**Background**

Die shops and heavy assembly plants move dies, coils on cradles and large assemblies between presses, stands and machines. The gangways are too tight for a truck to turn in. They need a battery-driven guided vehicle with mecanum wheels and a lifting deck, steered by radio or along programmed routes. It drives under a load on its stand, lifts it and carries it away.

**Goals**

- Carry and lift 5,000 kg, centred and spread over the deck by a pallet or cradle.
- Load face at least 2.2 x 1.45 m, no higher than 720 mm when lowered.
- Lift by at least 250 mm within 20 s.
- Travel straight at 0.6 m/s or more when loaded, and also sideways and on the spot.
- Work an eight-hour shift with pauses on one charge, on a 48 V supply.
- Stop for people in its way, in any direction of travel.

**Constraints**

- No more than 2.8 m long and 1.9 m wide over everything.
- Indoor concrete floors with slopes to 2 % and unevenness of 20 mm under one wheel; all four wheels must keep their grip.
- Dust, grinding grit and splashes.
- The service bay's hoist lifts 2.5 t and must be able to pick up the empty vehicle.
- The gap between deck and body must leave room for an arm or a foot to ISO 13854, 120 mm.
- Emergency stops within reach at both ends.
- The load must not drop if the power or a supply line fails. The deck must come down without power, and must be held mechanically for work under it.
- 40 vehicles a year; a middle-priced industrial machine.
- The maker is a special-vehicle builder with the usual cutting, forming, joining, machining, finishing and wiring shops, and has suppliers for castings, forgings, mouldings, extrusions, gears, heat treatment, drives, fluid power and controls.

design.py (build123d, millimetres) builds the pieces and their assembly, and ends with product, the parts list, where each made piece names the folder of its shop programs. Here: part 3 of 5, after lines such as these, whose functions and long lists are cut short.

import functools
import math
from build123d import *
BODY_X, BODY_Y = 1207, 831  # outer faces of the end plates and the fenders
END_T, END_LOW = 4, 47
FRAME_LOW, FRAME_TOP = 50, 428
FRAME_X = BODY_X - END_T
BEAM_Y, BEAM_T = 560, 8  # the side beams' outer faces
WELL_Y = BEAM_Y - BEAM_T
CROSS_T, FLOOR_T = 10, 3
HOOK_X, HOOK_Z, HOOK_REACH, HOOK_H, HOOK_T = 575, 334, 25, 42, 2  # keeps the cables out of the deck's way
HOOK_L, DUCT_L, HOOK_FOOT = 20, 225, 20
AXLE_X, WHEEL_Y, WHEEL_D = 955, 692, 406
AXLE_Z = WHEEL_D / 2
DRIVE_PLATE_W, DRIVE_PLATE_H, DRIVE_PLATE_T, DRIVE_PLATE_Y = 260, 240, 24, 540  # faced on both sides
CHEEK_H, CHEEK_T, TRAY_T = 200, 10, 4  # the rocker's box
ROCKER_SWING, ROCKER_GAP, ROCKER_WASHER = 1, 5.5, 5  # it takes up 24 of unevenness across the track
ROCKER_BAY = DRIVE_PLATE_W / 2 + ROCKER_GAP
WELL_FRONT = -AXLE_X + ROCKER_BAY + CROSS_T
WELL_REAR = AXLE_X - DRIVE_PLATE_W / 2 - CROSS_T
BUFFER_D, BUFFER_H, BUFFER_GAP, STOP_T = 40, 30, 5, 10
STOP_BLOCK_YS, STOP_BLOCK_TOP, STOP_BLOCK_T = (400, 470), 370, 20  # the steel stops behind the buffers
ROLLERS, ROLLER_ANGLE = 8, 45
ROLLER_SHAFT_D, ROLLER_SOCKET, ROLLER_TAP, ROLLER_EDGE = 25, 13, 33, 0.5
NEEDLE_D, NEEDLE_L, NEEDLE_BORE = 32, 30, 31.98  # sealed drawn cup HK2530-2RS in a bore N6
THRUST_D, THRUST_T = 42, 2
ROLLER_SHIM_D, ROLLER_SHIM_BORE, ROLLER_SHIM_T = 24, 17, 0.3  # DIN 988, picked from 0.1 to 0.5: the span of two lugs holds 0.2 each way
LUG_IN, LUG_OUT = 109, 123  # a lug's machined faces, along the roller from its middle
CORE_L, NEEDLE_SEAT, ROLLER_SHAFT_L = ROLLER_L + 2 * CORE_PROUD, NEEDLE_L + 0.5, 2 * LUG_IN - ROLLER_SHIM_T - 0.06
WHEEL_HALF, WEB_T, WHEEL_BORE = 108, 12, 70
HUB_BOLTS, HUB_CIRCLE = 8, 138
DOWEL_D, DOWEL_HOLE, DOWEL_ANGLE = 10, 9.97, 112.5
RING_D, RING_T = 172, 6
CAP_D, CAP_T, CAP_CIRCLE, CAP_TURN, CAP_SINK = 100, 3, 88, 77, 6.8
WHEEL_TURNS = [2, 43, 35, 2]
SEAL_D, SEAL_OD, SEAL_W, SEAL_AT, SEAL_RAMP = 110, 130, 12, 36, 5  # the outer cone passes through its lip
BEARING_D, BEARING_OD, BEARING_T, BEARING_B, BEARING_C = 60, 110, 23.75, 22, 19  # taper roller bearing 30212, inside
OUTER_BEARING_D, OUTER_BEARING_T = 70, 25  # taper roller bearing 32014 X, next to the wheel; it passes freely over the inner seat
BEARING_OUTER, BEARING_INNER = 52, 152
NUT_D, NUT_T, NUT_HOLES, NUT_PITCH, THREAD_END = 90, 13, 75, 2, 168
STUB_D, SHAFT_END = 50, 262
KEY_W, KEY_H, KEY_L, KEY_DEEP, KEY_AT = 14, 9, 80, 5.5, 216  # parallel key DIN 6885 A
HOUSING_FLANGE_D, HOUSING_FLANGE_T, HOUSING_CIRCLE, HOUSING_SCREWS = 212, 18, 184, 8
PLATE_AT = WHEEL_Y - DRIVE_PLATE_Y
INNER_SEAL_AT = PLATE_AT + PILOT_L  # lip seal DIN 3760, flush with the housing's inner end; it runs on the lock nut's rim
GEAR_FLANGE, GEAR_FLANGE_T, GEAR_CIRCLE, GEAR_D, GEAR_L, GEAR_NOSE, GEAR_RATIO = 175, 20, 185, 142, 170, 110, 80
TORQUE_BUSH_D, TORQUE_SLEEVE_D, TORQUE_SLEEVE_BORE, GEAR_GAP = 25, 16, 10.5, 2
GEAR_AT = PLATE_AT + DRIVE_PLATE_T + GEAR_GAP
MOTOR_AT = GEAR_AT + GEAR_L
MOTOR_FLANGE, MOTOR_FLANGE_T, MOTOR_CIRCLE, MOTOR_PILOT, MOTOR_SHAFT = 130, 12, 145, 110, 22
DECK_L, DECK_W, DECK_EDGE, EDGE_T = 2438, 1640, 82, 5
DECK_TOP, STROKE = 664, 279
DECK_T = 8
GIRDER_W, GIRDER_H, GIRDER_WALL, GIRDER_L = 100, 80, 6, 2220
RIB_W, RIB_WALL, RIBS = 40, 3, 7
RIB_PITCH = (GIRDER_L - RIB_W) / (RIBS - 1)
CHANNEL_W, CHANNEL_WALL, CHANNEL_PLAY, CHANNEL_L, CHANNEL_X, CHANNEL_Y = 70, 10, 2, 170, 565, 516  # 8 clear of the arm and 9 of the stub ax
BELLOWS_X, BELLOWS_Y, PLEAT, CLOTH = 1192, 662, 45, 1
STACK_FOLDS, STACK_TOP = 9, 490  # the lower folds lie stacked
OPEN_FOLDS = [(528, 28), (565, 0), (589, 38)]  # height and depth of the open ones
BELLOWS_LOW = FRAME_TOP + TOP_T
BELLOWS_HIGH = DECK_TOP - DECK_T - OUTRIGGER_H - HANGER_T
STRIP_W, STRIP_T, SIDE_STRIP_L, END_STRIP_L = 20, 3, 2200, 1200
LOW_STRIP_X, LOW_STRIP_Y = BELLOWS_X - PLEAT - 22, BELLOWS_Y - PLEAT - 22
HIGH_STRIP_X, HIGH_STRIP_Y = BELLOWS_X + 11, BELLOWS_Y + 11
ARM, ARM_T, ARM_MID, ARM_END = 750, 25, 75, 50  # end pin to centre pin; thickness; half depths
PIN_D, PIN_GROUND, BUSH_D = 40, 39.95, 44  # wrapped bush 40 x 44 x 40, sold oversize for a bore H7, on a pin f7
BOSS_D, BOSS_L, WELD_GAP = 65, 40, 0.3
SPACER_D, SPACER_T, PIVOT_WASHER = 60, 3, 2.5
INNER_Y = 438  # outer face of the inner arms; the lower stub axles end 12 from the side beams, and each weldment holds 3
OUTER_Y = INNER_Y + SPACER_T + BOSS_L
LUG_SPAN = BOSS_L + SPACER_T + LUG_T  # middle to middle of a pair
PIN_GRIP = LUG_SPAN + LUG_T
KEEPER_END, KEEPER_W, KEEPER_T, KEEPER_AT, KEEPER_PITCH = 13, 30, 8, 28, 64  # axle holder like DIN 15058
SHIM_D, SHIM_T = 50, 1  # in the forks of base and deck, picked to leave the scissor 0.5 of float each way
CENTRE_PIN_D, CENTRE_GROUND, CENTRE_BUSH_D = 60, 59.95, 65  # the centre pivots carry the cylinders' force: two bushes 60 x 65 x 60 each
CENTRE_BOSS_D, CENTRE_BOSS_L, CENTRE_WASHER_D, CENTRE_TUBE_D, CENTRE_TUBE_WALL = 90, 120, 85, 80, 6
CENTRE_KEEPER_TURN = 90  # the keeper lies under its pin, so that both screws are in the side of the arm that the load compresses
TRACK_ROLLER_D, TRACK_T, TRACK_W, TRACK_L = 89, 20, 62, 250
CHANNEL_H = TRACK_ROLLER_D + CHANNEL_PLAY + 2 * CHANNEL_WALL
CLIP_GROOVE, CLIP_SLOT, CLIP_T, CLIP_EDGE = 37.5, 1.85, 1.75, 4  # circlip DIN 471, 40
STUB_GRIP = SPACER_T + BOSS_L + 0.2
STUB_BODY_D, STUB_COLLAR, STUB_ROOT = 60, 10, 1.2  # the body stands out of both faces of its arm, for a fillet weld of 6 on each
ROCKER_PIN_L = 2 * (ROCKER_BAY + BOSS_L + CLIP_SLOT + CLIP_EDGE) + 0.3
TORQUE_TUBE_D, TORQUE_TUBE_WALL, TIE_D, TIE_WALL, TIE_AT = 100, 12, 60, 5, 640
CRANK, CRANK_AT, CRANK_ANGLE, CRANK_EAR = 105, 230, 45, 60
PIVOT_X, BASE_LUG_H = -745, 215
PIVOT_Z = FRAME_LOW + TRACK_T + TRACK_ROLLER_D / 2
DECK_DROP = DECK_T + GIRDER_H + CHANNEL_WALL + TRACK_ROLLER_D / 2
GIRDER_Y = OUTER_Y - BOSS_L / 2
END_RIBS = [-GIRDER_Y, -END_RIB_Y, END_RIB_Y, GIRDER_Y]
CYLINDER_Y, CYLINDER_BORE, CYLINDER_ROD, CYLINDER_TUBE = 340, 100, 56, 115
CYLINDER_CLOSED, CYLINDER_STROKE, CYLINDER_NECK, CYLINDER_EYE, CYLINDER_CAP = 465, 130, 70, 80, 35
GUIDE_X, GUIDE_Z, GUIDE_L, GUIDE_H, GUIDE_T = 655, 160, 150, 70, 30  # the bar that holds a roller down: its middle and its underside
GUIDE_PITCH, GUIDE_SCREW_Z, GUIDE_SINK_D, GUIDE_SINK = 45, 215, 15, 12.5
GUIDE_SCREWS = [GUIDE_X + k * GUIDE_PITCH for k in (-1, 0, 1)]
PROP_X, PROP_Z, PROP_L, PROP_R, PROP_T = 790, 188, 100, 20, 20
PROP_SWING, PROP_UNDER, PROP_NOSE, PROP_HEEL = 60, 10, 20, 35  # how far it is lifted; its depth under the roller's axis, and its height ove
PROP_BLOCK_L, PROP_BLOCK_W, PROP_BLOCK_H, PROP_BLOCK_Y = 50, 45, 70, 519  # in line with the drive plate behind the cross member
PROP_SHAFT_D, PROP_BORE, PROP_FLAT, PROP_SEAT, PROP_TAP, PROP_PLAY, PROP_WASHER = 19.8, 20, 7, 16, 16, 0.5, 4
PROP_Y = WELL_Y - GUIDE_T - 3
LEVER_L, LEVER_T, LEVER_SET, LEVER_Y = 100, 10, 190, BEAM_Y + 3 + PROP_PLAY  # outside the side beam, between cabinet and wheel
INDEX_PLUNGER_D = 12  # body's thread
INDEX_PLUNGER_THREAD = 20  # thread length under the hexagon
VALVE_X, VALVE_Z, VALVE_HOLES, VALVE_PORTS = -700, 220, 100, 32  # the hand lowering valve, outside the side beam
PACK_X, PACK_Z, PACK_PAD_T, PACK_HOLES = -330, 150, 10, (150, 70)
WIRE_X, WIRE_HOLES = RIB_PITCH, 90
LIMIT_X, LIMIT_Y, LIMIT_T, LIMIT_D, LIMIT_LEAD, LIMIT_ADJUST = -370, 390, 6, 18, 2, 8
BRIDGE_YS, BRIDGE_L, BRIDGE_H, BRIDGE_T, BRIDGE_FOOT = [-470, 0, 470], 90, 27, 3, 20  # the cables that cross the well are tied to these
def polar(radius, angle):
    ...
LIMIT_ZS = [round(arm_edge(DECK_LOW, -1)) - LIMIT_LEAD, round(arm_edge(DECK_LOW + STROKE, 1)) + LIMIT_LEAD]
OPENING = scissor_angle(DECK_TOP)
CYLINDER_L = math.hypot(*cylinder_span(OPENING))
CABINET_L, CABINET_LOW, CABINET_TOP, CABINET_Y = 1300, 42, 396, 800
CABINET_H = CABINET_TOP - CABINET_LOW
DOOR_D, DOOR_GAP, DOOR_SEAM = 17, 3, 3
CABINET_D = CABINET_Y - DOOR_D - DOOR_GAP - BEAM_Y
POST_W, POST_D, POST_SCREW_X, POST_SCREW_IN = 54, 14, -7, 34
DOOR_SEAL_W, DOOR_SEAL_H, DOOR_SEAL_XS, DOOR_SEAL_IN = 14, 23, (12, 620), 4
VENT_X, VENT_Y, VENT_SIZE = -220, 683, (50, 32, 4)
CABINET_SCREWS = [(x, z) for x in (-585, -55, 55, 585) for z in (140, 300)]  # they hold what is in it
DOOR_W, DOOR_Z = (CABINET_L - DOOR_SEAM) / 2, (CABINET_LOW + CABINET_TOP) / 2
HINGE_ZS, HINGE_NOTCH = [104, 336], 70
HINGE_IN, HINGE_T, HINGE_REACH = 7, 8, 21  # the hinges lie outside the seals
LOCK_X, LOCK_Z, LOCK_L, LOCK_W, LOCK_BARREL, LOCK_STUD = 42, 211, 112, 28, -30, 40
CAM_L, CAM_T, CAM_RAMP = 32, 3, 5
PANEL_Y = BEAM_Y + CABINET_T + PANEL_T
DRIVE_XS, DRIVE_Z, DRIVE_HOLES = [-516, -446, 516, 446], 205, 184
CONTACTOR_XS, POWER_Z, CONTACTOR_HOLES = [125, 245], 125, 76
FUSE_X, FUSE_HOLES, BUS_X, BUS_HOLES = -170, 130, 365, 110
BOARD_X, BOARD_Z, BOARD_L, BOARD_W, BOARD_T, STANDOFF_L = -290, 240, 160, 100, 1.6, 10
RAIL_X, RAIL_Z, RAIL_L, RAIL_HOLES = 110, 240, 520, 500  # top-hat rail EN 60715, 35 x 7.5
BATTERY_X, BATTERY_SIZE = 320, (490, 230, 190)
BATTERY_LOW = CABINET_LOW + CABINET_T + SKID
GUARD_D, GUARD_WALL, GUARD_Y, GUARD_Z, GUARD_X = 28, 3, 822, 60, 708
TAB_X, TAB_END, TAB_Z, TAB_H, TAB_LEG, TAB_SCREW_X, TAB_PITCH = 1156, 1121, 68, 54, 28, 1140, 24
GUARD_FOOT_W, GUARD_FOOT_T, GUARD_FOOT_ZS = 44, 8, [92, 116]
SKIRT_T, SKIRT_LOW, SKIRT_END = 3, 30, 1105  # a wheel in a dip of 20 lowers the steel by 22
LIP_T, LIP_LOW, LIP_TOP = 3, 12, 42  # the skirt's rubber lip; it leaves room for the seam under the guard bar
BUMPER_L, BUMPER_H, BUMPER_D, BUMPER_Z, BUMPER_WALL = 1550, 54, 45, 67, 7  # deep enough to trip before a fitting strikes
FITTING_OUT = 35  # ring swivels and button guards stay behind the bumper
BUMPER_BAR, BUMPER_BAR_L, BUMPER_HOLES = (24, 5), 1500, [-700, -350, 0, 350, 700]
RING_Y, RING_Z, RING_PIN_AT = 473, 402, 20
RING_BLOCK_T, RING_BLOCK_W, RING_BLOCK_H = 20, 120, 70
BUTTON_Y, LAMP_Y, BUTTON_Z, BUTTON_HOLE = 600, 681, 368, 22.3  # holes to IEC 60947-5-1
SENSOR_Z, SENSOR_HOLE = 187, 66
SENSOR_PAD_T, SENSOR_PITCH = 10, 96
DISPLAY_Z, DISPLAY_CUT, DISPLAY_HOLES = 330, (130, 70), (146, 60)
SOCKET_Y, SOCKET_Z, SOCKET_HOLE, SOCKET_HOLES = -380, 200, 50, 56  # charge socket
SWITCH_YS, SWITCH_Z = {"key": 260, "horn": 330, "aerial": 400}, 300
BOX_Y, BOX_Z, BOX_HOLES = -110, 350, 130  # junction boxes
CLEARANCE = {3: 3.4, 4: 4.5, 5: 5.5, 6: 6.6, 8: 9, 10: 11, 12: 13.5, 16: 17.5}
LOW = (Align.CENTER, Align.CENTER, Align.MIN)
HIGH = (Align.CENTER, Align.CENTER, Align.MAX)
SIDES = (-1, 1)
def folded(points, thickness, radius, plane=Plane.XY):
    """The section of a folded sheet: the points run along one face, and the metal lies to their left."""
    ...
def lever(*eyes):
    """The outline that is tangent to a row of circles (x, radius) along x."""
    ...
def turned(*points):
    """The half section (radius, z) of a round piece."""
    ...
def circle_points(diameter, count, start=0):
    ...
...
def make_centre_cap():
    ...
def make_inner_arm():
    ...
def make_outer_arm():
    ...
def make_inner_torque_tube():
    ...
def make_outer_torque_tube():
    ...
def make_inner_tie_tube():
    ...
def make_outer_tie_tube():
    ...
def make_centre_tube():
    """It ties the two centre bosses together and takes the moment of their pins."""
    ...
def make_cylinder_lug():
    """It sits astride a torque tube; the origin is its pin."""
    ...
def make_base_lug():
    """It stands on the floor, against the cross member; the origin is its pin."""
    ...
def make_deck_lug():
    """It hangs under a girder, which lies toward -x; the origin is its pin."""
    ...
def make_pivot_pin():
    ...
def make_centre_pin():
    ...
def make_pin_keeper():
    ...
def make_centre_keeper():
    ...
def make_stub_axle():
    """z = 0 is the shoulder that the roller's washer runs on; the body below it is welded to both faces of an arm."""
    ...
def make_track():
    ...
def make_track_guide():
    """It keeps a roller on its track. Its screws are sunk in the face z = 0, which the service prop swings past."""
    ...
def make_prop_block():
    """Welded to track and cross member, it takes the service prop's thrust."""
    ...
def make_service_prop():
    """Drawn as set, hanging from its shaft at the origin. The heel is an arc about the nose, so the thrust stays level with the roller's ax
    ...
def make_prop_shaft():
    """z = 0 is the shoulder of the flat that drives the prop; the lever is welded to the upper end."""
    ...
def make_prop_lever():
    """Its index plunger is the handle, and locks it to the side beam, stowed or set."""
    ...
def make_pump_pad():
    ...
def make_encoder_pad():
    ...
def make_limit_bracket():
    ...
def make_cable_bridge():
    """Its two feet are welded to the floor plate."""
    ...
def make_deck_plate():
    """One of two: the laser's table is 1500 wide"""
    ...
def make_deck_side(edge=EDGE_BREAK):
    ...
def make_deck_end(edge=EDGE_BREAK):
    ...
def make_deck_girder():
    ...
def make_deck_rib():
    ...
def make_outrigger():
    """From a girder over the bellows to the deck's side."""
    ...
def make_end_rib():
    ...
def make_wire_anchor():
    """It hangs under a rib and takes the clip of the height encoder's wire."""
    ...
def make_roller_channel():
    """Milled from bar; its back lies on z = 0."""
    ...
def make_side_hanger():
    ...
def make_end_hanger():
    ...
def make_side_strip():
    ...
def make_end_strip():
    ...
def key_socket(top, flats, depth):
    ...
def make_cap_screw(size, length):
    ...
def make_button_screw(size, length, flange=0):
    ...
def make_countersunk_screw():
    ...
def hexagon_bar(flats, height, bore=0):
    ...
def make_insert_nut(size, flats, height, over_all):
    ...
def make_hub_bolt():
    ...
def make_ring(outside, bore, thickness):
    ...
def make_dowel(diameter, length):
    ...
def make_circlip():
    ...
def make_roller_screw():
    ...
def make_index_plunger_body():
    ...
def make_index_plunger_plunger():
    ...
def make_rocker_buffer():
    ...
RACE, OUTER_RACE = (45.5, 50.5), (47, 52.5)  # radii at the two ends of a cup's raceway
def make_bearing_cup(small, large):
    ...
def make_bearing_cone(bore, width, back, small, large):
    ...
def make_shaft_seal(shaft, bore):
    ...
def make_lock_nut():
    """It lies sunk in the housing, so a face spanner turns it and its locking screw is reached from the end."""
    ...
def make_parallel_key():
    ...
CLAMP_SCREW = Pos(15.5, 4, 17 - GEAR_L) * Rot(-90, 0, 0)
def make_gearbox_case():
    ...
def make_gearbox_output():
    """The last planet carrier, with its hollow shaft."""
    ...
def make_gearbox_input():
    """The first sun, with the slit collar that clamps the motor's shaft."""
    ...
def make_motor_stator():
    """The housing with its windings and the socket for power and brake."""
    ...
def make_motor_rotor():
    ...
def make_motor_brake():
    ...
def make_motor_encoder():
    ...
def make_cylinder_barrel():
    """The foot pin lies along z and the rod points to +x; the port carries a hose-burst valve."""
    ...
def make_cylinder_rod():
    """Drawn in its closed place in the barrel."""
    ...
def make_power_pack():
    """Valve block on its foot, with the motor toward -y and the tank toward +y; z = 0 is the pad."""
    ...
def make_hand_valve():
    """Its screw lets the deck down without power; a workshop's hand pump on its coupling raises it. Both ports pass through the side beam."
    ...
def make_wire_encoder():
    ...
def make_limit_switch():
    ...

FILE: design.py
# ---- Fittings of the end plates, with z = 0 on the plate's face

def make_ring_swivel():
    with BuildPart() as swivel:
        Cylinder(21, FITTING_OUT, align=LOW)
        fillet(swivel.edges().sort_by(Axis.Z)[-1], 5)
        Cylinder(8, END_T + RING_BLOCK_T, align=HIGH)
        with Locations(Pos(0, 0, RING_PIN_AT) * Rot(0, 90, 0)):
            Cylinder(9, 88)
            with Locations((0, 0, -43), (0, 0, 43)):
                Cylinder(10.5, 7)  # the pin's heads
        key_socket(FITTING_OUT, 8, 5)
    return swivel.part


def make_ring_bow():
    span, drop, wire, eye = 30, 42, 9, 14
    with BuildPart() as bow:
        with BuildLine(Plane.XY.offset(RING_PIN_AT)) as path:
            Line((-span, 0), (-span, -drop))
            ThreePointArc((-span, -drop), (0, -drop - span), (span, -drop))
            Line((span, -drop), (span, 0))
        with BuildSketch(Plane(path.line @ 0, z_dir=path.line % 0)):
            Circle(wire - 0.5)
        sweep()
        with Locations(*[Pos(s * span, 0, RING_PIN_AT) * Rot(0, 90, 0) for s in SIDES]):
            Cylinder(eye, 2 * wire - 0.6)
            Cylinder(9.15, 2 * wire, mode=Mode.SUBTRACT)
    return bow.part


def make_button_guard():
    """Two wings stand above and below the mushroom."""
    with BuildPart() as guard:
        revolve(turned((BUTTON_HOLE / 2, 0), (25, 0), (25, FITTING_OUT), (22.5, FITTING_OUT), (22.5, 1), (BUTTON_HOLE / 2, 1)), Axis.Z)
        with BuildSketch(Plane.YZ):
            with Locations((0, FITTING_OUT + 2)):
                SlotOverall(54, 40, rotation=90)
        extrude(amount=30, both=True, mode=Mode.SUBTRACT)
    return guard.part


def make_button_body():
    """Its contacts lie in the barrel, behind the thread."""
    with BuildPart() as body:
        revolve(turned((0, -47), (10, -47), (10, -13), (11, -13), (11, 0), (14.75, 0), (14.75, 10), (13.7, 11), (9.15, 11), (9.15, 5), (0, 5)), Axis.Z)
    return body.part


def make_button_head():
    with BuildPart() as head:
        revolve(turned((0, 10), (9, 10), (9, 17), (20, 17), (20, FITTING_OUT - 2), (0, FITTING_OUT - 2)), Axis.Z)
        fillet(head.edges().sort_by(Axis.Z)[-1], 9)
    return head.part


def make_panel_nut():
    return hexagon_bar(27, 5, 22)


def panel_device(head, high, deep, dome):
    """A round head on a threaded barrel M22 x 1.5."""
    with BuildPart() as device:
        Cylinder(head / 2, high, align=LOW)
        fillet(device.edges().sort_by(Axis.Z)[-1], dome)
        Cylinder(11, 20, align=HIGH)
        Cylinder(10, deep, align=HIGH)
    return device.part


def make_lamp_body():
    with BuildPart() as body:
        add(panel_device(29, 5, 42, 1))
        with Locations((0, 0, 5)):
            Hole(16 / 2, 8)
    return body.part


def make_lamp_lens():
    with BuildPart() as lens:
        with Locations((0, 0, 5)):
            Cylinder(12.5, 7, align=LOW)
            Cylinder(16 / 2, 6, align=HIGH)  # screws into the body
        fillet(lens.edges().sort_by(Axis.Z)[-1], 4)
    return lens.part


def make_key_switch():
    with BuildPart() as switch:
        add(panel_device(30, 9, 45, 2))
        with Locations((0, 0, 9)):
            Box(2, 10, 12, mode=Mode.SUBTRACT)
    return switch.part


def make_horn():
    return panel_device(29, 12, 45, 2)


def make_aerial():
    return panel_device(46, 16, 24, 8)


def make_laser_sensor():
    """Its window looks through the end plate; its ears lie on the pad behind."""
    ears = END_T + SENSOR_PAD_T
    with BuildPart() as sensor:
        Cylinder(SENSOR_HOLE / 2 - 0.5, 46, align=HIGH)
        with BuildSketch(Plane.XY.offset(-ears)):
            add(lever((-SENSOR_PITCH / 2, 9), (0, SENSOR_HOLE / 2 + 4), (SENSOR_PITCH / 2, 9)))
            drilled(CLEARANCE[6], circle_points(SENSOR_PITCH, 2))
        extrude(amount=-4)
        with Locations(Pos(0, 0, -32) * Rot(-90, 0, 0)):
            Cylinder(7, 48, align=LOW)
    return sensor.part


def make_display():
    with BuildPart() as display:
        with BuildSketch():
            RectangleRounded(DISPLAY_HOLES[0] + 14, DISPLAY_CUT[1] + 16, 5)
            drilled(CLEARANCE[4], grid_points(*DISPLAY_HOLES))
        extrude(amount=5)
        with BuildSketch():
            RectangleRounded(DISPLAY_CUT[0] - 1, DISPLAY_CUT[1] - 1, 3)
        extrude(amount=-35)
        with Locations((0, 0, 5)):
            Box(DISPLAY_CUT[0] - 16, DISPLAY_CUT[1] - 10, 2, mode=Mode.SUBTRACT)
    return display.part


def make_charge_socket():
    with BuildPart() as socket:
        with BuildSketch():
            RectangleRounded(SOCKET_HOLES + 14, SOCKET_HOLES + 14, 6)
            drilled(CLEARANCE[4], grid_points(SOCKET_HOLES, SOCKET_HOLES))
        extrude(amount=5)
        Cylinder(SOCKET_HOLE / 2 - 0.5, 60, align=HIGH)
        Cylinder(SOCKET_HOLE / 2 + 2, 22, align=LOW)  # with its cap on
    return socket.part


def make_touch_strip():
    """It reaches to 1 behind the bumper's nose, and switches when that is pressed in by 4."""
    with BuildPart() as strip:
        Box(BUMPER_BAR_L, 14, BUMPER_D - 2 * BUMPER_WALL - BUMPER_BAR[1] - 1, align=LOW)
    return strip.part


def make_bellows():
    """The pleated skirt, with a flange inward at the chassis and one outward at the deck."""
    floor, pitch = BELLOWS_LOW + CLOTH, (STACK_TOP - BELLOWS_LOW - CLOTH) / STACK_FOLDS
    stack = [(PLEAT * (k % 2), floor + k * pitch / 2) for k in range(2 * STACK_FOLDS + 1)]
    folds = [(depth, z) for z, depth in OPEN_FOLDS]
    brim, sole = BELLOWS_X - HIGH_STRIP_X - STRIP_W / 2, BELLOWS_X - LOW_STRIP_X + STRIP_W / 2
    outside = [(0, BELLOWS_LOW), *stack, *folds, (0, BELLOWS_HIGH - CLOTH), (brim, BELLOWS_HIGH - CLOTH), (brim, BELLOWS_HIGH)]
    inside = [(sole, BELLOWS_LOW - 1), (sole, floor), *((d + 8, z) for d, z in stack), *((d + 1.5, z) for d, z in folds), (1.5, BELLOWS_HIGH - CLOTH), (1.5, BELLOWS_HIGH + 1)]

    def mitred(profile):
        with BuildPart() as block:
            for plane, half, mode in ((Plane.XZ, BELLOWS_X, Mode.ADD), (Plane.YZ, BELLOWS_Y, Mode.INTERSECT)):
                with BuildSketch(plane):
                    Polygon(*[(half - d, z) for d, z in profile], *[(d - half, z) for d, z in profile[::-1]], align=None)
                extrude(amount=DECK_L, both=True, mode=mode)
        return block.part

    with BuildPart() as bellows:
        add(mitred(outside))
        add(mitred(inside), mode=Mode.SUBTRACT)
        for z, x, y in ((BELLOWS_LOW, LOW_STRIP_X, LOW_STRIP_Y), (BELLOWS_HIGH - CLOTH, HIGH_STRIP_X, HIGH_STRIP_Y)):
            with Locations(*[(u, v, z) for u, v in strip_points(x, y)]):
                Cylinder(3.5, CLOTH, align=LOW, mode=Mode.SUBTRACT)
    return bellows.part


# ---- In the cabinets, with z = 0 on the face that carries the unit

LOCK_DEPTH = DOOR_D + DOOR_GAP + POST_D


def make_lock_body():
    with BuildPart() as lock:
        with BuildSketch():
            SlotOverall(LOCK_L, LOCK_W, rotation=90)
        extrude(amount=5)
        chamfer(lock.faces().sort_by(Axis.Z)[-1].edges(), 1.5)
        with BuildSketch(Plane.XY.offset(5)):  # the joint round the flush handle
            with Locations((0, 14)):
                RectangleRounded(16, 64, 3)
                RectangleRounded(14, 62, 2, mode=Mode.SUBTRACT)
        extrude(amount=-2, mode=Mode.SUBTRACT)
        with Locations((0, LOCK_BARREL)):
            Cylinder(11, LOCK_DEPTH, align=HIGH)
            Hole(13.1 / 2)
        with Locations((0, LOCK_STUD)):
            Cylinder(5 / 2, 10, align=HIGH)
    return lock.part


def make_lock_barrel():
    back = LOCK_DEPTH + 0.1
    with BuildPart() as barrel:
        with Locations((0, 0, 5)):
            Cylinder(13 / 2, 5 + back, align=HIGH)
            Box(1.6, 8, 16, mode=Mode.SUBTRACT)
        Cylinder(6, back + 3, align=HIGH)
    return barrel.part


def make_lock_cam():
    """Its leading edge is bent to a ramp, which draws the door onto its seal."""
    face = -LOCK_DEPTH - 0.1
    with BuildPart() as cam:
        with BuildSketch(Plane.XY.offset(face)):
            Circle(10)
            between(-CAM_L, 0, -8, 2)
            drilled(12, [(0, 0)])
        extrude(amount=-CAM_T)
        with BuildSketch(Plane.YZ.offset(-CAM_L)):
            Polygon((2, face), (2, face - CAM_T), (14, face - CAM_T - CAM_RAMP), (14, face - CAM_RAMP), align=None)
        extrude(amount=18)
    return cam.part


def make_door_seal():
    """A closed frame, stuck inside a door."""
    length, height = DOOR_SEAL_XS[1] - DOOR_SEAL_XS[0], CABINET_H - 2 * DOOR_SEAL_IN
    with BuildPart() as seal:
        with BuildSketch():
            RectangleRounded(length, height, DOOR_SEAL_W + 2)
            RectangleRounded(length - 2 * DOOR_SEAL_W, height - 2 * DOOR_SEAL_W, 2, mode=Mode.SUBTRACT)
        extrude(amount=-DOOR_SEAL_H)
    return seal.part


def make_cabinet_vent():
    """A flat cap on a hollow stem, with a membrane behind the slit in its edge."""
    length, width, high = VENT_SIZE
    with BuildPart() as vent:
        with BuildSketch():
            RectangleRounded(length, width, 3)
        extrude(amount=high)
        Cylinder(11, 10, align=HIGH)
        with Locations((0, 0, high / 2)):
            Cylinder(8, 20, align=HIGH, mode=Mode.SUBTRACT)
            Box(length - 16, width, 1, mode=Mode.SUBTRACT)
    return vent.part


def footed_box(size, holes, along_x=True, screw=5):
    """A case on a foot plate with two screw holes."""
    with BuildPart() as unit:
        with BuildSketch():
            RectangleRounded(*((holes + 16, size[1]) if along_x else (size[0], holes + 16)), 3)
            drilled(CLEARANCE[screw], circle_points(holes, 2, 0 if along_x else 90))
        extrude(amount=3)
        Box(*size, align=LOW)
    return unit.part


def make_servo_drive():
    with BuildPart() as drive:
        add(footed_box((60, 160, 120), DRIVE_HOLES, along_x=False))
        with Locations(*[(30, 0, z) for z in range(14, 70, 8)]):
            Box(24, 160, 4, mode=Mode.SUBTRACT)  # cooling fins
        with Locations((17, 87, 95), (-17, 87, 55)):
            Box(16, 14, 26)  # motor and encoder plugs
        with Locations((0, -50, 126), (0, 40, 126)):
            Box(18, 30, 12)  # supply and control plugs
    return drive.part


def make_contactor():
    with BuildPart() as contactor:
        add(footed_box((40, 40, 10), CONTACTOR_HOLES, along_x=False))
        Cylinder(28, 60, align=LOW)
        with Locations((-14, 0, 60), (14, 0, 60)):
            Cylinder(6, 12, align=LOW)
    return contactor.part


def make_fuse_switch():
    with BuildPart() as switch:
        add(footed_box((110, 60, 72), FUSE_HOLES))
        with Locations((0, 0, 72)):
            Box(40, 44, 20, align=LOW)
    return switch.part


def make_bus_block():
    return footed_box((44, 90, 72), BUS_HOLES, along_x=False)


def make_junction_box():
    return footed_box((110, 70, 36), BOX_HOLES)


def make_top_hat_rail():
    with BuildPart() as rail:
        section = folded([(-17.5, 6.5), (-13.5, 6.5), (-13.5, 0), (13.5, 0), (13.5, 6.5), (17.5, 6.5)], 1, 0.8, Plane.YZ)
        extrude(section, amount=RAIL_L / 2, both=True)
        with Locations(*circle_points(RAIL_HOLES, 2)):
            Hole(6.2 / 2)
    return rail.part


def make_rail_unit(width, height, depth, ways=0):
    """A case whose foot snaps behind both flanges of the rail."""
    with BuildPart() as unit:
        with BuildSketch(Plane.YZ):
            between(-height / 2, height / 2, 3, depth - 12)
            between(-height / 4, height / 4, 3, depth)
            between(-17.5, 17.5, 6.5, 7.5, Mode.SUBTRACT)
            between(-16.9, 16.9, 3, 6.5, Mode.SUBTRACT)
        extrude(amount=width / 2, both=True)
        if ways:
            with Locations((0, 0, depth - 12)):
                with GridLocations(width / ways, 0.75 * height, ways, 2):
                    Box(3, 5, 10, mode=Mode.SUBTRACT)
    return unit.part


def make_battery():
    """Its ears lie on z = 0; y is up, and the terminals stand on top at both ends."""
    length, height, depth = BATTERY_SIZE
    with BuildPart() as battery:
        with BuildSketch():
            between(-length / 2, length / 2, BATTERY_LOW, BATTERY_LOW + height)
        extrude(amount=depth)
        fillet(battery.edges().filter_by(Axis.X), 4)
        with BuildSketch():
            ears = [(x - BATTERY_X, z) for x, z in CABINET_SCREWS if x > 0]
            for x in {x for x, _ in ears}:
                between(math.copysign(length / 2 - 10, x), x + math.copysign(12, x), ears[0][1] - 16, ears[1][1] + 16)
            drilled(CLEARANCE[8] + 1, ears)
        extrude(amount=3)
        with Locations(*[(s * (length / 2 - 25), BATTERY_LOW + height + 10, z) for s in SIDES for z in (60, 140)]):
            Box(30, 20, 44)
        with BuildSketch(Plane.XZ.offset(-BATTERY_LOW - height / 2)):  # two handles
            with Locations(*[(s * length / 6, depth) for s in SIDES]):
                RectangleRounded(130, 72, 16)
                RectangleRounded(110, 52, 6, mode=Mode.SUBTRACT)
        extrude(amount=6, both=True)
    return battery.part


# ---- Places

X, Y, Z = Vector(1, 0, 0), Vector(0, 1, 0), Vector(0, 0, 1)
FLIP = Rot(180, 0, 0)
ENDS = [Location(), Rot(0, 0, 180)]  # what is drawn for -x or -y, and its twin


def at(origin, x=X, z=Z):
    return Plane(origin, x_dir=x, z_dir=z).location


def upright(x, y, z, side=-1):
    """A plate along the vehicle: its y is up and its z points to that side."""
    return at((x, y, z), X * -side, Y * side)


def across(x, z=0):
    """A plate across the vehicle: its y is up and its z points to +x."""
    return at((x, 0, z), Y, X)


def on_end(y, z, out=0):
    return at((-BODY_X - out, y, z), -Y, -X)


def on_panel(x, z, out=0):
    return upright(x, -PANEL_Y - out, z)


def spread(places, points, z=0, turn=Location()):
    return [place * Pos(x, y, z) * turn for place in places for x, y in points]


def spot(place, x=0, y=0, z=0):
    return tuple(round(v, 3) for v in (place * Pos(x, y, z)).position)


def way(place, x=0, y=0, z=1):
    return tuple(round(v, 6) for v in (place * Pos(x, y, z)).position - place.position)


CORNERS = [(e, s) for e in SIDES for s in SIDES]

HANDS = [e * s for e, s in CORNERS]  # the top rollers point at the vehicle's centre
HUBS = [upright(e * AXLE_X, s * WHEEL_Y, AXLE_Z, s) for e, s in CORNERS]
WHEELS = [hub * Rot(0, 0, turn) for hub, turn in zip(HUBS, WHEEL_TURNS)]
ROLLER_PLACES = [wheel * roller_place(k, hand) for wheel, hand in zip(WHEELS, HANDS) for k in range(ROLLERS)]
ROLLER_ENDS = [roller * end for roller in ROLLER_PLACES for end in (Location(), FLIP)]
OUTER_BEARINGS = [hub * Pos(0, 0, -BEARING_OUTER - OUTER_BEARING_T) for hub in HUBS]
INNER_BEARINGS = [hub * Pos(0, 0, BEARING_T - BEARING_INNER) * FLIP for hub in HUBS]
GEARBOXES = [hub * Pos(0, 0, -GEAR_AT) for hub in HUBS]
MOTORS = [hub * Pos(0, 0, -MOTOR_AT) for hub in HUBS]
CROSS_XS = [-AXLE_X - ROCKER_BAY - CROSS_T / 2, WELL_FRONT - CROSS_T / 2, WELL_REAR + CROSS_T / 2, AXLE_X + (DRIVE_PLATE_W + CROSS_T) / 2]
ROCKER_ENDS = [at((-AXLE_X, 0, AXLE_Z), Y, X * e) for e in SIDES]
BUFFERS = [(-AXLE_X, s * (DRIVE_PLATE_Y - DRIVE_PLATE_T / 2), AXLE_Z + DRIVE_PLATE_H / 2 + BUFFER_GAP + BUFFER_H) for s in SIDES]

CENTRE = Pos(PIVOT_X + polar(ARM, OPENING)[0], 0, PIVOT_Z + polar(ARM, OPENING)[1])
INNER, OUTER = (CENTRE * Rot(0, -s * OPENING, 0) for s in (1, -1))  # the two frames, with x along their arms
BASE_PIN = Pos(PIVOT_X, 0, PIVOT_Z)
DECK_PIN = Pos(PIVOT_X, 0, DECK_TOP - DECK_DROP) * Rot(0, 90, 0)
FOOT_PIN = OUTER * Pos(ARM - CRANK, 0, 0) * Rot(0, 180, 0)
ROD_PIN = INNER * Pos(CRANK_AT, 0, 0) * Rot(0, -CRANK_ANGLE, 0) * Pos(CRANK, 0, 0)
CYLINDER_AXIS = (ROD_PIN.position - FOOT_PIN.position).normalized()
CYLINDERS = [at(FOOT_PIN.position + Y * s * CYLINDER_Y, CYLINDER_AXIS, Y * -s) for s in SIDES]


def beside(pin, y, facing=1):
    """On both sides, so far along a pin from the middle: z points outward, or inward."""
    return [pin * at((0, s * y, 0), X, Y * s * facing) for s in SIDES]


def lugs(pin, y):
    return [pin * upright(0, s * y + t * LUG_SPAN / 2, 0) for s in SIDES for t in (-s, s)]


INNER_BOSS_Y, OUTER_BOSS_Y = INNER_Y - BOSS_L / 2, OUTER_Y - BOSS_L / 2
CENTRE_PINS, CENTRE_BOSSES = beside(OUTER * Rot(0, -CENTRE_KEEPER_TURN, 0), OUTER_Y), beside(INNER, INNER_Y, -1)
PINS = (beside(BASE_PIN, INNER_BOSS_Y - PIN_GRIP / 2, -1) + beside(DECK_PIN, OUTER_BOSS_Y + PIN_GRIP / 2)
        + beside(FOOT_PIN, CYLINDER_Y - PIN_GRIP / 2, -1) + beside(ROD_PIN, CYLINDER_Y - PIN_GRIP / 2, -1))
BUSH_BOSSES = (beside(INNER * Pos(-ARM, 0, 0), INNER_Y, -1) + beside(OUTER * Pos(-ARM, 0, 0), OUTER_Y, -1)
               + [end * Pos(0, 0, DRIVE_PLATE_W / 2) * FLIP for end in ROCKER_ENDS])
STUBS = beside(INNER * Pos(ARM, 0, 0), INNER_Y + STUB_COLLAR) + beside(OUTER * Pos(ARM, 0, 0), OUTER_Y + STUB_COLLAR)
TRACK_ROLLERS = [stub * Pos(0, 0, SPACER_T) for stub in STUBS]
CYLINDER_EYES = [cylinder * Pos(x, 0, -BOSS_L / 2) for x in (0, CYLINDER_L) for cylinder in CYLINDERS]
PROP = Pos(PROP_X, 0, PROP_Z) * Rot(0, PROP_SWING - LEVER_SET, 0)  # stowed, with x along its lever
PLUNGERS = beside(PROP * Pos(LEVER_L, 0, 0), BEAM_Y + PROP_PLAY + INDEX_PLUNGER_THREAD)
VALVE = upright(VALVE_X, BEAM_Y, VALVE_Z, 1)
LIMITS = [upright(LIMIT_X, -LIMIT_Y, z) for z in LIMIT_ZS]
PACK = Pos(PACK_X, 0, FRAME_LOW + PACK_PAD_T)
WIRE = Pos(WIRE_X, 0, FRAME_LOW + PACK_PAD_T)
DECK_UNDER = DECK_TOP - DECK_T
RIB_XS = [(k - (RIBS - 1) / 2) * RIB_PITCH for k in range(RIBS)]

POSTS = [end * upright(0, -CABINET_D - BEAM_Y, DOOR_Z) for end in ENDS]
VENTS = [end * Pos(VENT_X, -VENT_Y, CABINET_TOP) for end in ENDS]
DOOR_PINS = [end * at((s * (CABINET_L / 2 - HINGE_IN), HINGE_IN - CABINET_Y, 0), X * s, Z * s) for end in ENDS for s in SIDES]
LOCKS = [end * upright(LOCK_X, -CABINET_Y, LOCK_Z) for end in ENDS]
BUTTONS = [end * on_end(s * BUTTON_Y, BUTTON_Z) for end in ENDS for s in SIDES]
LAMPS = [end * on_end(-LAMP_Y, BUTTON_Z) for end in ENDS]
RINGS = [end * on_end(s * RING_Y, RING_Z) for end in ENDS for s in SIDES]
SENSORS = [end * on_end(0, SENSOR_Z) for end in ENDS]
SWITCHES = {name: ENDS[1] * on_end(y, SWITCH_Z) for name, y in SWITCH_YS.items()}
DISPLAY, SOCKET = ENDS[1] * on_end(0, DISPLAY_Z), ENDS[1] * on_end(SOCKET_Y, SOCKET_Z)
BOXES = [at((x + e * CROSS_T / 2, BOX_Y, BOX_Z), Y * e, X * e) for e, x in zip(SIDES, CROSS_XS[::3])]
RAIL_UNITS = {"Safety controller": (-95, 68), "Converter": (-10, 90), "Radio receiver": (90, 70), "Terminal row": (230, 160), "Brake relay": (330, 22.5)}  # x and width
TABS = [at((e * TAB_END, s * BODY_Y, TAB_Z), X * -e, Z * e * s) for e, s in CORNERS]
TAB_SCREWS = [upright(e * TAB_SCREW_X, s * (BODY_Y + END_T), z, s) for e, s in CORNERS for _, z in tab_screw_points()]


def strips(x, y, z):
    return [Pos(0, s * y, z) for s in SIDES], [Pos(s * x, 0, z) * Rot(0, 0, 90) for s in SIDES]


def hinge_places(rise):
    return [Pos(0, 0, z + rise) * pin for pin in DOOR_PINS for z in HINGE_ZS]


def copies_of(piece, places):
    return [place * piece for place in places]


if __name__ == "__main__":
    low_strips, high_strips = strips(LOW_STRIP_X, LOW_STRIP_Y, BELLOWS_LOW + CLOTH), strips(HIGH_STRIP_X, HIGH_STRIP_Y, BELLOWS_HIGH - CLOTH - STRIP_T)
    bumpers = [end * at((-BODY_X, 0, BUMPER_Z), -X, Y) for end in ENDS]
    bumper_bars = [end * on_end(0, BUMPER_Z, BUMPER_WALL) for end in ENDS]
    cabinets = [end * Pos(0, -BEAM_Y, 0) for end in ENDS]
    grommets = lambda slots: [end * upright(x, -WELL_Y, z) for end in ENDS for x, z, _ in slots]
    board = on_panel(BOARD_X, BOARD_Z)
    assembly = Compound(children=[
        # The chassis weldment
        *copies_of(make_side_beam(), [upright(0, s * (BEAM_Y - BEAM_T / 2), 0) for s in SIDES]),  # Side beam
        *copies_of(make_cross_member(), [across(x) for x in CROSS_XS]),  # Cross member
        Pos(0, 0, FRAME_LOW) * make_floor_plate(),  # Floor plate-1
        Pos(-BODY_X, 0, 0) * make_front_plate(),  # Front plate-1
        ENDS[1] * Pos(-BODY_X, 0, 0) * make_rear_plate(),  # Rear plate-1
        *copies_of(make_top_rail(), [end * Pos(0, 0, FRAME_TOP) for end in ENDS[::-1]]),  # Top rail
        *copies_of(make_top_frame(), [end * Pos(0, 0, FRAME_TOP) for end in ENDS]),  # Top frame
        *copies_of(make_left_fender(), [end * Pos(0, 0, FRAME_TOP) for end in ENDS]),  # Left fender
        *copies_of(make_right_fender(), [end * Pos(0, 0, FRAME_TOP) for end in ENDS]),  # Right fender
        *copies_of(make_ring_block(), [end * at((RING_BLOCK_T / 2 - FRAME_X, s * RING_Y, RING_Z), Y * s, X * s) for end in ENDS for s in SIDES]),  # Ring block
        *copies_of(make_sensor_pad(), [sensor * Pos(0, 0, -END_T - SENSOR_PAD_T) for sensor in SENSORS]),  # Sensor pad
        *copies_of(make_drive_plate(), [hub * Pos(0, 0, -PLATE_AT - DRIVE_PLATE_T / 2) for hub in HUBS]),  # Drive plate
        *copies_of(make_rocker_stop(), [Pos(point) * end for point, end in zip(BUFFERS, ENDS[::-1])]),  # Rocker stop
        *copies_of(make_stop_block(), [at((e * (ROCKER_BAY - STOP_BLOCK_T / 2) - AXLE_X, 0, 0), Y * s, X * s) for e, s in CORNERS]),  # Stop block
        *copies_of(make_base_lug(), lugs(BASE_PIN, INNER_BOSS_Y)),  # Base lug
        *copies_of(make_track(), [Pos(WELL_REAR - TRACK_L / 2, s * (WELL_Y - TRACK_W / 2), FRAME_LOW) for s in SIDES]),  # Track
        *copies_of(make_prop_block(), [Pos(WELL_REAR - PROP_BLOCK_L / 2, s * PROP_BLOCK_Y, FRAME_LOW + TRACK_T) for s in SIDES]),  # Prop block
        *copies_of(make_prop_boss(), beside(PROP, PROP_Y + PROP_PLAY)),  # Prop boss
        PACK * Pos(0, 0, -PACK_PAD_T) * make_pump_pad(),  # Pump pad-1
        WIRE * Pos(0, 0, -PACK_PAD_T) * make_encoder_pad(),  # Encoder pad-1
        Pos(LIMIT_X, -LIMIT_Y, FRAME_LOW) * make_limit_bracket(),  # Limit bracket-1
        *copies_of(make_cable_hook(), [Pos(HOOK_X + HOOK_L / 2, 0, HOOK_Z) * end * Pos(0, -WELL_Y, 0) for end in ENDS]),  # Cable hook
        Pos(-HOOK_X - DUCT_L / 2, -WELL_Y, HOOK_Z) * make_cable_duct(),  # Cable duct-1
        *copies_of(make_cable_bridge(), [Pos(0, y, FRAME_LOW) for y in BRIDGE_YS]),  # Cable bridge
        # The rocker
        *copies_of(make_rocker_cheek(), [across(s * (DRIVE_PLATE_W - CHEEK_T) / 2 - AXLE_X, AXLE_Z) for s in SIDES]),  # Rocker cheek
        Pos(-AXLE_X, 0, AXLE_Z - CHEEK_H / 2) * make_rocker_tray(),  # Rocker tray-1
        ROCKER_ENDS[1] * Pos(0, 0, -ROCKER_PIN_L / 2) * make_rocker_pin(),  # Rocker pin-1
        *copies_of(make_ring(SPACER_D, PIN_D + 0.3, ROCKER_WASHER), [end * Pos(0, 0, ROCKER_BAY - ROCKER_WASHER) for end in ROCKER_ENDS]),  # Rocker washer
        *copies_of(make_rocker_buffer(), [Pos(point) * FLIP for point in BUFFERS]),  # Rocker buffer
        *copies_of(make_insert_nut(8, 13, 6.8, 9.2), [Pos(point) * Pos(0, 0, STOP_T) for point in BUFFERS]),  # Buffer nut
        # Hubs and drives
        *copies_of(make_hub_housing(), HUBS),  # Hub housing
        *copies_of(make_cap_screw(12, 40), spread(HUBS, housing_holes(), HOUSING_FLANGE_T - PLATE_AT)),  # Housing screw
        *copies_of(make_bearing_cup(*RACE), INNER_BEARINGS),  # Hub bearing cup
        *copies_of(make_bearing_cone(BEARING_D, BEARING_B, BEARING_T, *RACE), INNER_BEARINGS),  # Hub bearing cone
        *copies_of(make_bearing_cup(*OUTER_RACE), OUTER_BEARINGS),  # Outer bearing cup
        *copies_of(make_bearing_cone(OUTER_BEARING_D, OUTER_BEARING_T, OUTER_BEARING_T, *OUTER_RACE), OUTER_BEARINGS),  # Outer bearing cone
        *copies_of(make_shaft_seal(SEAL_D, SEAL_OD), [hub * Pos(0, 0, -SEAL_AT) * FLIP for hub in HUBS]),  # Hub seal
        *copies_of(make_shaft_seal(NUT_D, BEARING_OD), [hub * Pos(0, 0, -INNER_SEAL_AT) for hub in HUBS]),  # Inner hub seal
        *copies_of(make_wheel_shaft(), WHEELS),  # Wheel shaft
        *copies_of(make_lock_nut(), [wheel * Pos(0, 0, -BEARING_INNER) * FLIP for wheel in WHEELS]),  # Bearing lock nut
        *copies_of(make_parallel_key(), [wheel * at((STUB_D / 2 - KEY_DEEP, 0, -KEY_AT), Z, X) for wheel in WHEELS]),  # Shaft key
        *copies_of(make_gearbox_case(), GEARBOXES),  # Gearbox case
        *copies_of(make_gearbox_output(), [wheel * Pos(0, 0, -GEAR_AT) for wheel in WHEELS]),  # Gearbox output
        *copies_of(make_gearbox_input(), GEARBOXES),  # Gearbox input
        *copies_of(make_cap_screw(5, 16), [gearbox * CLAMP_SCREW for gearbox in GEARBOXES]),  # Coupling screw
        *copies_of(sleeve(TORQUE_BUSH_D + 0.06, TORQUE_SLEEVE_D, GEAR_FLANGE_T, 0.5), spread(GEARBOXES, circle_points(GEAR_CIRCLE, 4, 45), -GEAR_FLANGE_T)),  # Torque bush
        *copies_of(make_ring(TORQUE_SLEEVE_D, TORQUE_SLEEVE_BORE, GEAR_FLANGE_T + 2 * GEAR_GAP), spread(GEARBOXES, circle_points(GEAR_CIRCLE, 4, 45), GEAR_GAP, FLIP)),  # Torque bush sleeve
        *copies_of(make_cap_screw(10, 45), spread(GEARBOXES, circle_points(GEAR_CIRCLE, 4, 45), -GEAR_FLANGE_T - GEAR_GAP, FLIP)),  # Gearbox screw
        *copies_of(make_motor_stator(), MOTORS),  # Motor stator
        *copies_of(make_motor_rotor(), MOTORS),  # Motor rotor
        *copies_of(make_motor_brake(), MOTORS),  # Motor brake
        *copies_of(make_motor_encoder(), MOTORS),  # Motor encoder
        *copies_of(make_cap_screw(8, 25), spread(MOTORS, circle_points(MOTOR_CIRCLE, 4, 45), -MOTOR_FLANGE_T, FLIP)),  # Motor screw
        # Wheels
        *copies_of(make_left_wheel_half(), [wheel * side for wheel, hand in zip(WHEELS, HANDS) if hand > 0 for side in (FLIP, Location())]),  # Left wheel half
        *copies_of(make_right_wheel_half(), [wheel * side for wheel, hand in zip(WHEELS, HANDS) if hand < 0 for side in (FLIP, Location())]),  # Right wheel half
        *copies_of(make_dowel(DOWEL_D, 20), spread(WHEELS, dowel_points(), -10)),  # Wheel dowel
        *copies_of(make_roller_core(), ROLLER_PLACES),  # Roller core
        *copies_of(make_roller_tread(), ROLLER_PLACES),  # Roller tread
        *copies_of(make_roller_shaft(), [roller * Pos(0, 0, ROLLER_SHIM_T / 2) for roller in ROLLER_PLACES]),  # Roller shaft
        *copies_of(make_ring(ROLLER_SHIM_D, ROLLER_SHIM_BORE, ROLLER_SHIM_T), [roller * Pos(0, 0, -(ROLLER_SHAFT_L + ROLLER_SHIM_T) / 2) for roller in ROLLER_PLACES]),  # Roller shim
        *copies_of(make_ring(NEEDLE_D, ROLLER_SHAFT_D + 0.04, NEEDLE_L), [end * Pos(0, 0, CORE_L / 2 - NEEDLE_SEAT) for end in ROLLER_ENDS]),  # Roller needle bearing
        *copies_of(make_ring(THRUST_D, ROLLER_SHAFT_D + 0.2, THRUST_T), [end * Pos(0, 0, LUG_IN - THRUST_T) for end in ROLLER_ENDS]),  # Roller thrust washer
        *copies_of(make_roller_screw(), [end * Pos(0, 0, LUG_OUT) for end in ROLLER_ENDS]),  # Roller screw
        *copies_of(make_clamp_ring(), [wheel * Pos(0, 0, WEB_T) for wheel in WHEELS]),  # Clamp ring
        *copies_of(make_ring(24, 13, 2.5), spread(WHEELS, circle_points(HUB_CIRCLE, HUB_BOLTS), WEB_T + RING_T)),  # Hub washer
        *copies_of(make_hub_bolt(), spread(WHEELS, circle_points(HUB_CIRCLE, HUB_BOLTS), WEB_T + RING_T + 2.5)),  # Hub bolt
        *copies_of(make_centre_cap(), [wheel * Pos(0, 0, WEB_T + RING_T + CAP_T) for wheel in WHEELS]),  # Centre cap
        *copies_of(make_countersunk_screw(), spread(WHEELS, cap_points(), WEB_T + RING_T + CAP_T)),  # Cap screw, thread lock
        # The scissor
        *copies_of(make_inner_arm(), [INNER * upright(0, s * (INNER_Y - ARM_T / 2), 0) for s in SIDES]),  # Inner arm
        *copies_of(make_outer_arm(), [OUTER * upright(0, s * (OUTER_Y - ARM_T / 2), 0) for s in SIDES]),  # Outer arm
        INNER * upright(CRANK_AT, 0, 0) * make_inner_torque_tube(),  # Inner torque tube-1
        OUTER * upright(ARM, 0, 0) * make_outer_torque_tube(),  # Outer torque tube-1
        *copies_of(make_inner_tie_tube(), [INNER * upright(s * TIE_AT, 0, 0) for s in SIDES]),  # Inner tie tube
        OUTER * upright(-TIE_AT, 0, 0) * make_outer_tie_tube(),  # Outer tie tube-1
        *copies_of(make_cylinder_lug(), lugs(FOOT_PIN, CYLINDER_Y) + lugs(ROD_PIN, CYLINDER_Y)),  # Cylinder lug
        *copies_of(make_bush_boss(), BUSH_BOSSES),  # Bush boss
        *copies_of(make_pin_boss(), [end * Pos(0, 0, ROCKER_BAY) for end in ROCKER_ENDS]),  # Pin boss
        *copies_of(make_centre_boss(), CENTRE_BOSSES),  # Centre boss
        CENTRE_BOSSES[0] * Pos(0, 0, CENTRE_BOSS_L) * make_centre_tube(),  # Centre tube-1
        *copies_of(make_centre_eye(), beside(OUTER, OUTER_Y - BOSS_L)),  # Centre eye
        *copies_of(sleeve(CENTRE_BUSH_D, CENTRE_PIN_D, CENTRE_BOSS_L / 2, 0.4), [boss * Pos(0, 0, z) for z in (CENTRE_BOSS_L / 2, 0) for boss in CENTRE_BOSSES]),  # Centre bush
        *copies_of(make_ring(CENTRE_WASHER_D, CENTRE_PIN_D + 0.3, PIVOT_WASHER), beside(OUTER, INNER_Y + (SPACER_T - PIVOT_WASHER) / 2)),  # Centre washer
        *copies_of(make_centre_pin(), CENTRE_PINS),  # Centre pin
        *copies_of(make_centre_keeper(), CENTRE_PINS),  # Centre keeper
        *copies_of(make_ring(SHIM_D, PIN_D + 0.2, SHIM_T), [shim for pin, y in ((BASE_PIN, INNER_Y), (DECK_PIN, OUTER_Y)) for shim in beside(pin, y + SPACER_T / 2, -1)]),  # Fork shim
        *copies_of(make_stub_axle(), STUBS),  # Stub axle
        *copies_of(make_track_roller(), TRACK_ROLLERS),  # Track roller
        *copies_of(sleeve(BUSH_D, PIN_D, BOSS_L, 0.4), BUSH_BOSSES + TRACK_ROLLERS + CYLINDER_EYES),  # Pivot bush
        *copies_of(sleeve(SPACER_D, PIN_D + 0.3, PIVOT_WASHER, 0.8), [place * Pos(0, 0, (SPACER_T - PIVOT_WASHER) / 2) for place in STUBS]),  # Pivot washer
        *copies_of(make_circlip(), [stub * Pos(0, 0, STUB_GRIP) for stub in STUBS] + [end * Pos(0, 0, ROCKER_PIN_L / 2 - CLIP_EDGE - CLIP_SLOT) for end in ROCKER_ENDS]),  # Circlip
        *copies_of(make_pivot_pin(), PINS),  # Pivot pin
        *copies_of(make_pin_keeper(), PINS),  # Pin keeper
        *copies_of(make_cap_screw(10, 25), spread(PINS, keeper_points(), KEEPER_T) + spread(CENTRE_PINS, centre_keeper_points(), KEEPER_T)),  # Keeper screw, thread lock
        *copies_of(make_cylinder_barrel(), CYLINDERS),  # Cylinder barrel
        *copies_of(make_cylinder_rod(), [cylinder * Pos(CYLINDER_L - CYLINDER_CLOSED, 0, 0) for cylinder in CYLINDERS]),  # Cylinder rod
        *copies_of(make_track_guide(), [upright(GUIDE_X, s * (WELL_Y - GUIDE_T), GUIDE_Z + GUIDE_H / 2, -s) for s in SIDES]),  # Track guide
        *copies_of(make_cap_screw(8, 25), [upright(x, s * (WELL_Y - GUIDE_T + GUIDE_SINK), GUIDE_SCREW_Z, -s) for s in SIDES for x in GUIDE_SCREWS]),  # Guide screw
        *copies_of(make_service_prop(), [upright(PROP_X, s * (PROP_Y - PROP_T / 2), PROP_Z) * Rot(0, 0, -PROP_SWING) for s in SIDES]),  # Service prop
        *copies_of(make_prop_shaft(), beside(PROP, PROP_Y)),  # Prop shaft
        *copies_of(make_prop_lever(), beside(PROP, LEVER_Y)),  # Prop lever
        *copies_of(make_ring(23, 8.4, PROP_WASHER), beside(PROP, PROP_Y - PROP_T, -1)),  # Prop washer
        *copies_of(make_cap_screw(8, 20), beside(PROP, PROP_Y - PROP_T - PROP_WASHER, -1)),  # Prop screw, thread lock
        *copies_of(make_index_plunger_body(), PLUNGERS),  # Index plunger body
        *copies_of(make_index_plunger_plunger(), PLUNGERS),  # Index plunger pin
        *copies_of(hexagon_bar(18, 6, INDEX_PLUNGER_D), beside(PROP * Pos(LEVER_L, 0, 0), LEVER_Y + LEVER_T)),  # Index plunger nut
        PACK * make_power_pack(),  # Hydraulic power pack-1
        *copies_of(make_cap_screw(8, 14), spread([PACK], grid_points(*PACK_HOLES), 6)),  # Pack screw, thread lock
        VALVE * make_hand_valve(),  # Hand lowering valve-1
        WIRE * make_wire_encoder(),  # Height encoder-1
        *copies_of(make_cap_screw(6, 12), spread([WIRE], circle_points(WIRE_HOLES, 2), 4) + spread(SENSORS, circle_points(SENSOR_PITCH, 2), -END_T - SENSOR_PAD_T - 4, FLIP)),  # Sensor screw, thread lock
        *copies_of(make_limit_switch(), LIMITS),  # Limit switch
        *copies_of(hexagon_bar(24, 4, LIMIT_D), [limit * face for limit in LIMITS for face in (Location(), Pos(0, 0, -LIMIT_T) * FLIP)]),  # Limit switch nut
        # The deck
        *copies_of(make_deck_plate(), [end * Pos(0, 0, DECK_TOP) for end in ENDS[::-1]]),  # Deck plate
        *copies_of(make_deck_side(), [upright(0, s * (DECK_W - EDGE_T) / 2, DECK_TOP, s) for s in SIDES]),  # Deck side
        *copies_of(make_deck_end(), [end * across((DECK_L - EDGE_T) / 2, DECK_TOP) for end in ENDS[::-1]]),  # Deck end
        *copies_of(make_deck_girder(), [Pos(0, s * GIRDER_Y, DECK_UNDER - GIRDER_H / 2) for s in SIDES]),  # Deck girder
        *copies_of(make_deck_rib(), [Pos(x, 0, DECK_UNDER - GIRDER_H / 2) * Rot(0, 0, 90) for x in RIB_XS]),  # Deck rib
        *copies_of(make_outrigger(), [at((x, s * (GIRDER_Y + GIRDER_W / 2), DECK_UNDER), Y * s, X * s) for s in SIDES for x in RIB_XS]),  # Outrigger
        *copies_of(make_end_rib(), [upright(s * GIRDER_L / 2, y, DECK_UNDER, -s) for s in SIDES for y in END_RIBS]),  # End rib
        *copies_of(make_deck_lug(), lugs(DECK_PIN, OUTER_BOSS_Y)),  # Deck lug
        *copies_of(make_roller_channel(), [upright(CHANNEL_X + CHANNEL_L / 2, s * CHANNEL_Y, DECK_UNDER - GIRDER_H - CHANNEL_H / 2, -s) for s in SIDES]),  # Roller channel
        upright(WIRE_X, 0, DECK_UNDER - GIRDER_H) * make_wire_anchor(),  # Wire anchor-1
        *copies_of(make_side_hanger(), [end * Pos(0, -HIGH_STRIP_Y, BELLOWS_HIGH) for end in ENDS]),  # Side hanger

        *copies_of(make_end_hanger(), [end * Pos(-HIGH_STRIP_X, 0, BELLOWS_HIGH) * Rot(0, 0, -90) for end in ENDS]),  # End hanger
        Location() * make_bellows(),  # Bellows-1
        *copies_of(make_side_strip(), low_strips[0] + high_strips[0]),  # Side strip
        *copies_of(make_end_strip(), low_strips[1] + high_strips[1]),  # End strip
        *copies_of(make_button_screw(5, 10), spread([Location()], strip_points(LOW_STRIP_X, LOW_STRIP_Y), BELLOWS_LOW + CLOTH + STRIP_T)
                   + spread([Location()], strip_points(HIGH_STRIP_X, HIGH_STRIP_Y), BELLOWS_HIGH - CLOTH - STRIP_T, FLIP)),  # Strip screw, thread lock
        # Guards and the fittings of the ends
        *copies_of(make_guard_bar(), [at((e * GUARD_X, s * GUARD_Y, GUARD_Z), X * e, Z * -e * s) for e, s in CORNERS]),  # Guard bar
        *copies_of(make_guard_return(), [at((e * GUARD_X, s * GUARD_Y, GUARD_Z), Y * -s, Z * e * s) for e, s in CORNERS]),  # Guard return
        *copies_of(make_guard_tab(), TABS),  # Guard tab
        *copies_of(make_guard_foot(), [upright(e * GUARD_X, s * (BEAM_Y + GUARD_FOOT_T / 2), 0) for e, s in CORNERS]),  # Guard foot
        *copies_of(make_toe_skirt(), [at((GUARD_X, s * GUARD_Y, (SKIRT_LOW + GUARD_Z - GUARD_D / 2) / 2), X, Z * -s) for s in SIDES]),  # Toe skirt
        *copies_of(make_skirt_lip(), [at((GUARD_X, s * GUARD_Y, (LIP_LOW + LIP_TOP) / 2), X, Z * -s) for s in SIDES]),  # Skirt lip
        *copies_of(make_button_screw(5, 16), TAB_SCREWS),  # Tab screw
        *copies_of(make_insert_nut(5, 8, 4.7, 6.2), [screw * Pos(0, 0, -2 * END_T) * FLIP for screw in TAB_SCREWS]),  # Tab nut
        *copies_of(make_cap_screw(8, 16), [upright(e * GUARD_X, s * (BEAM_Y + GUARD_FOOT_T), z, s) for e, s in CORNERS for z in GUARD_FOOT_ZS]),  # Foot screw, thread lock
        *copies_of(make_bumper(), bumpers),  # Bumper
        *copies_of(make_bumper_bar(), bumper_bars),  # Bumper bar
        *copies_of(make_touch_strip(), [bar * Pos(0, 0, BUMPER_BAR[1]) for bar in bumper_bars]),  # Touch strip
        *copies_of(make_cap_screw(5, 16), [end * on_end(y, BUMPER_Z, -END_T) * FLIP for end in ENDS for y in BUMPER_HOLES]),  # Bumper screw, thread lock
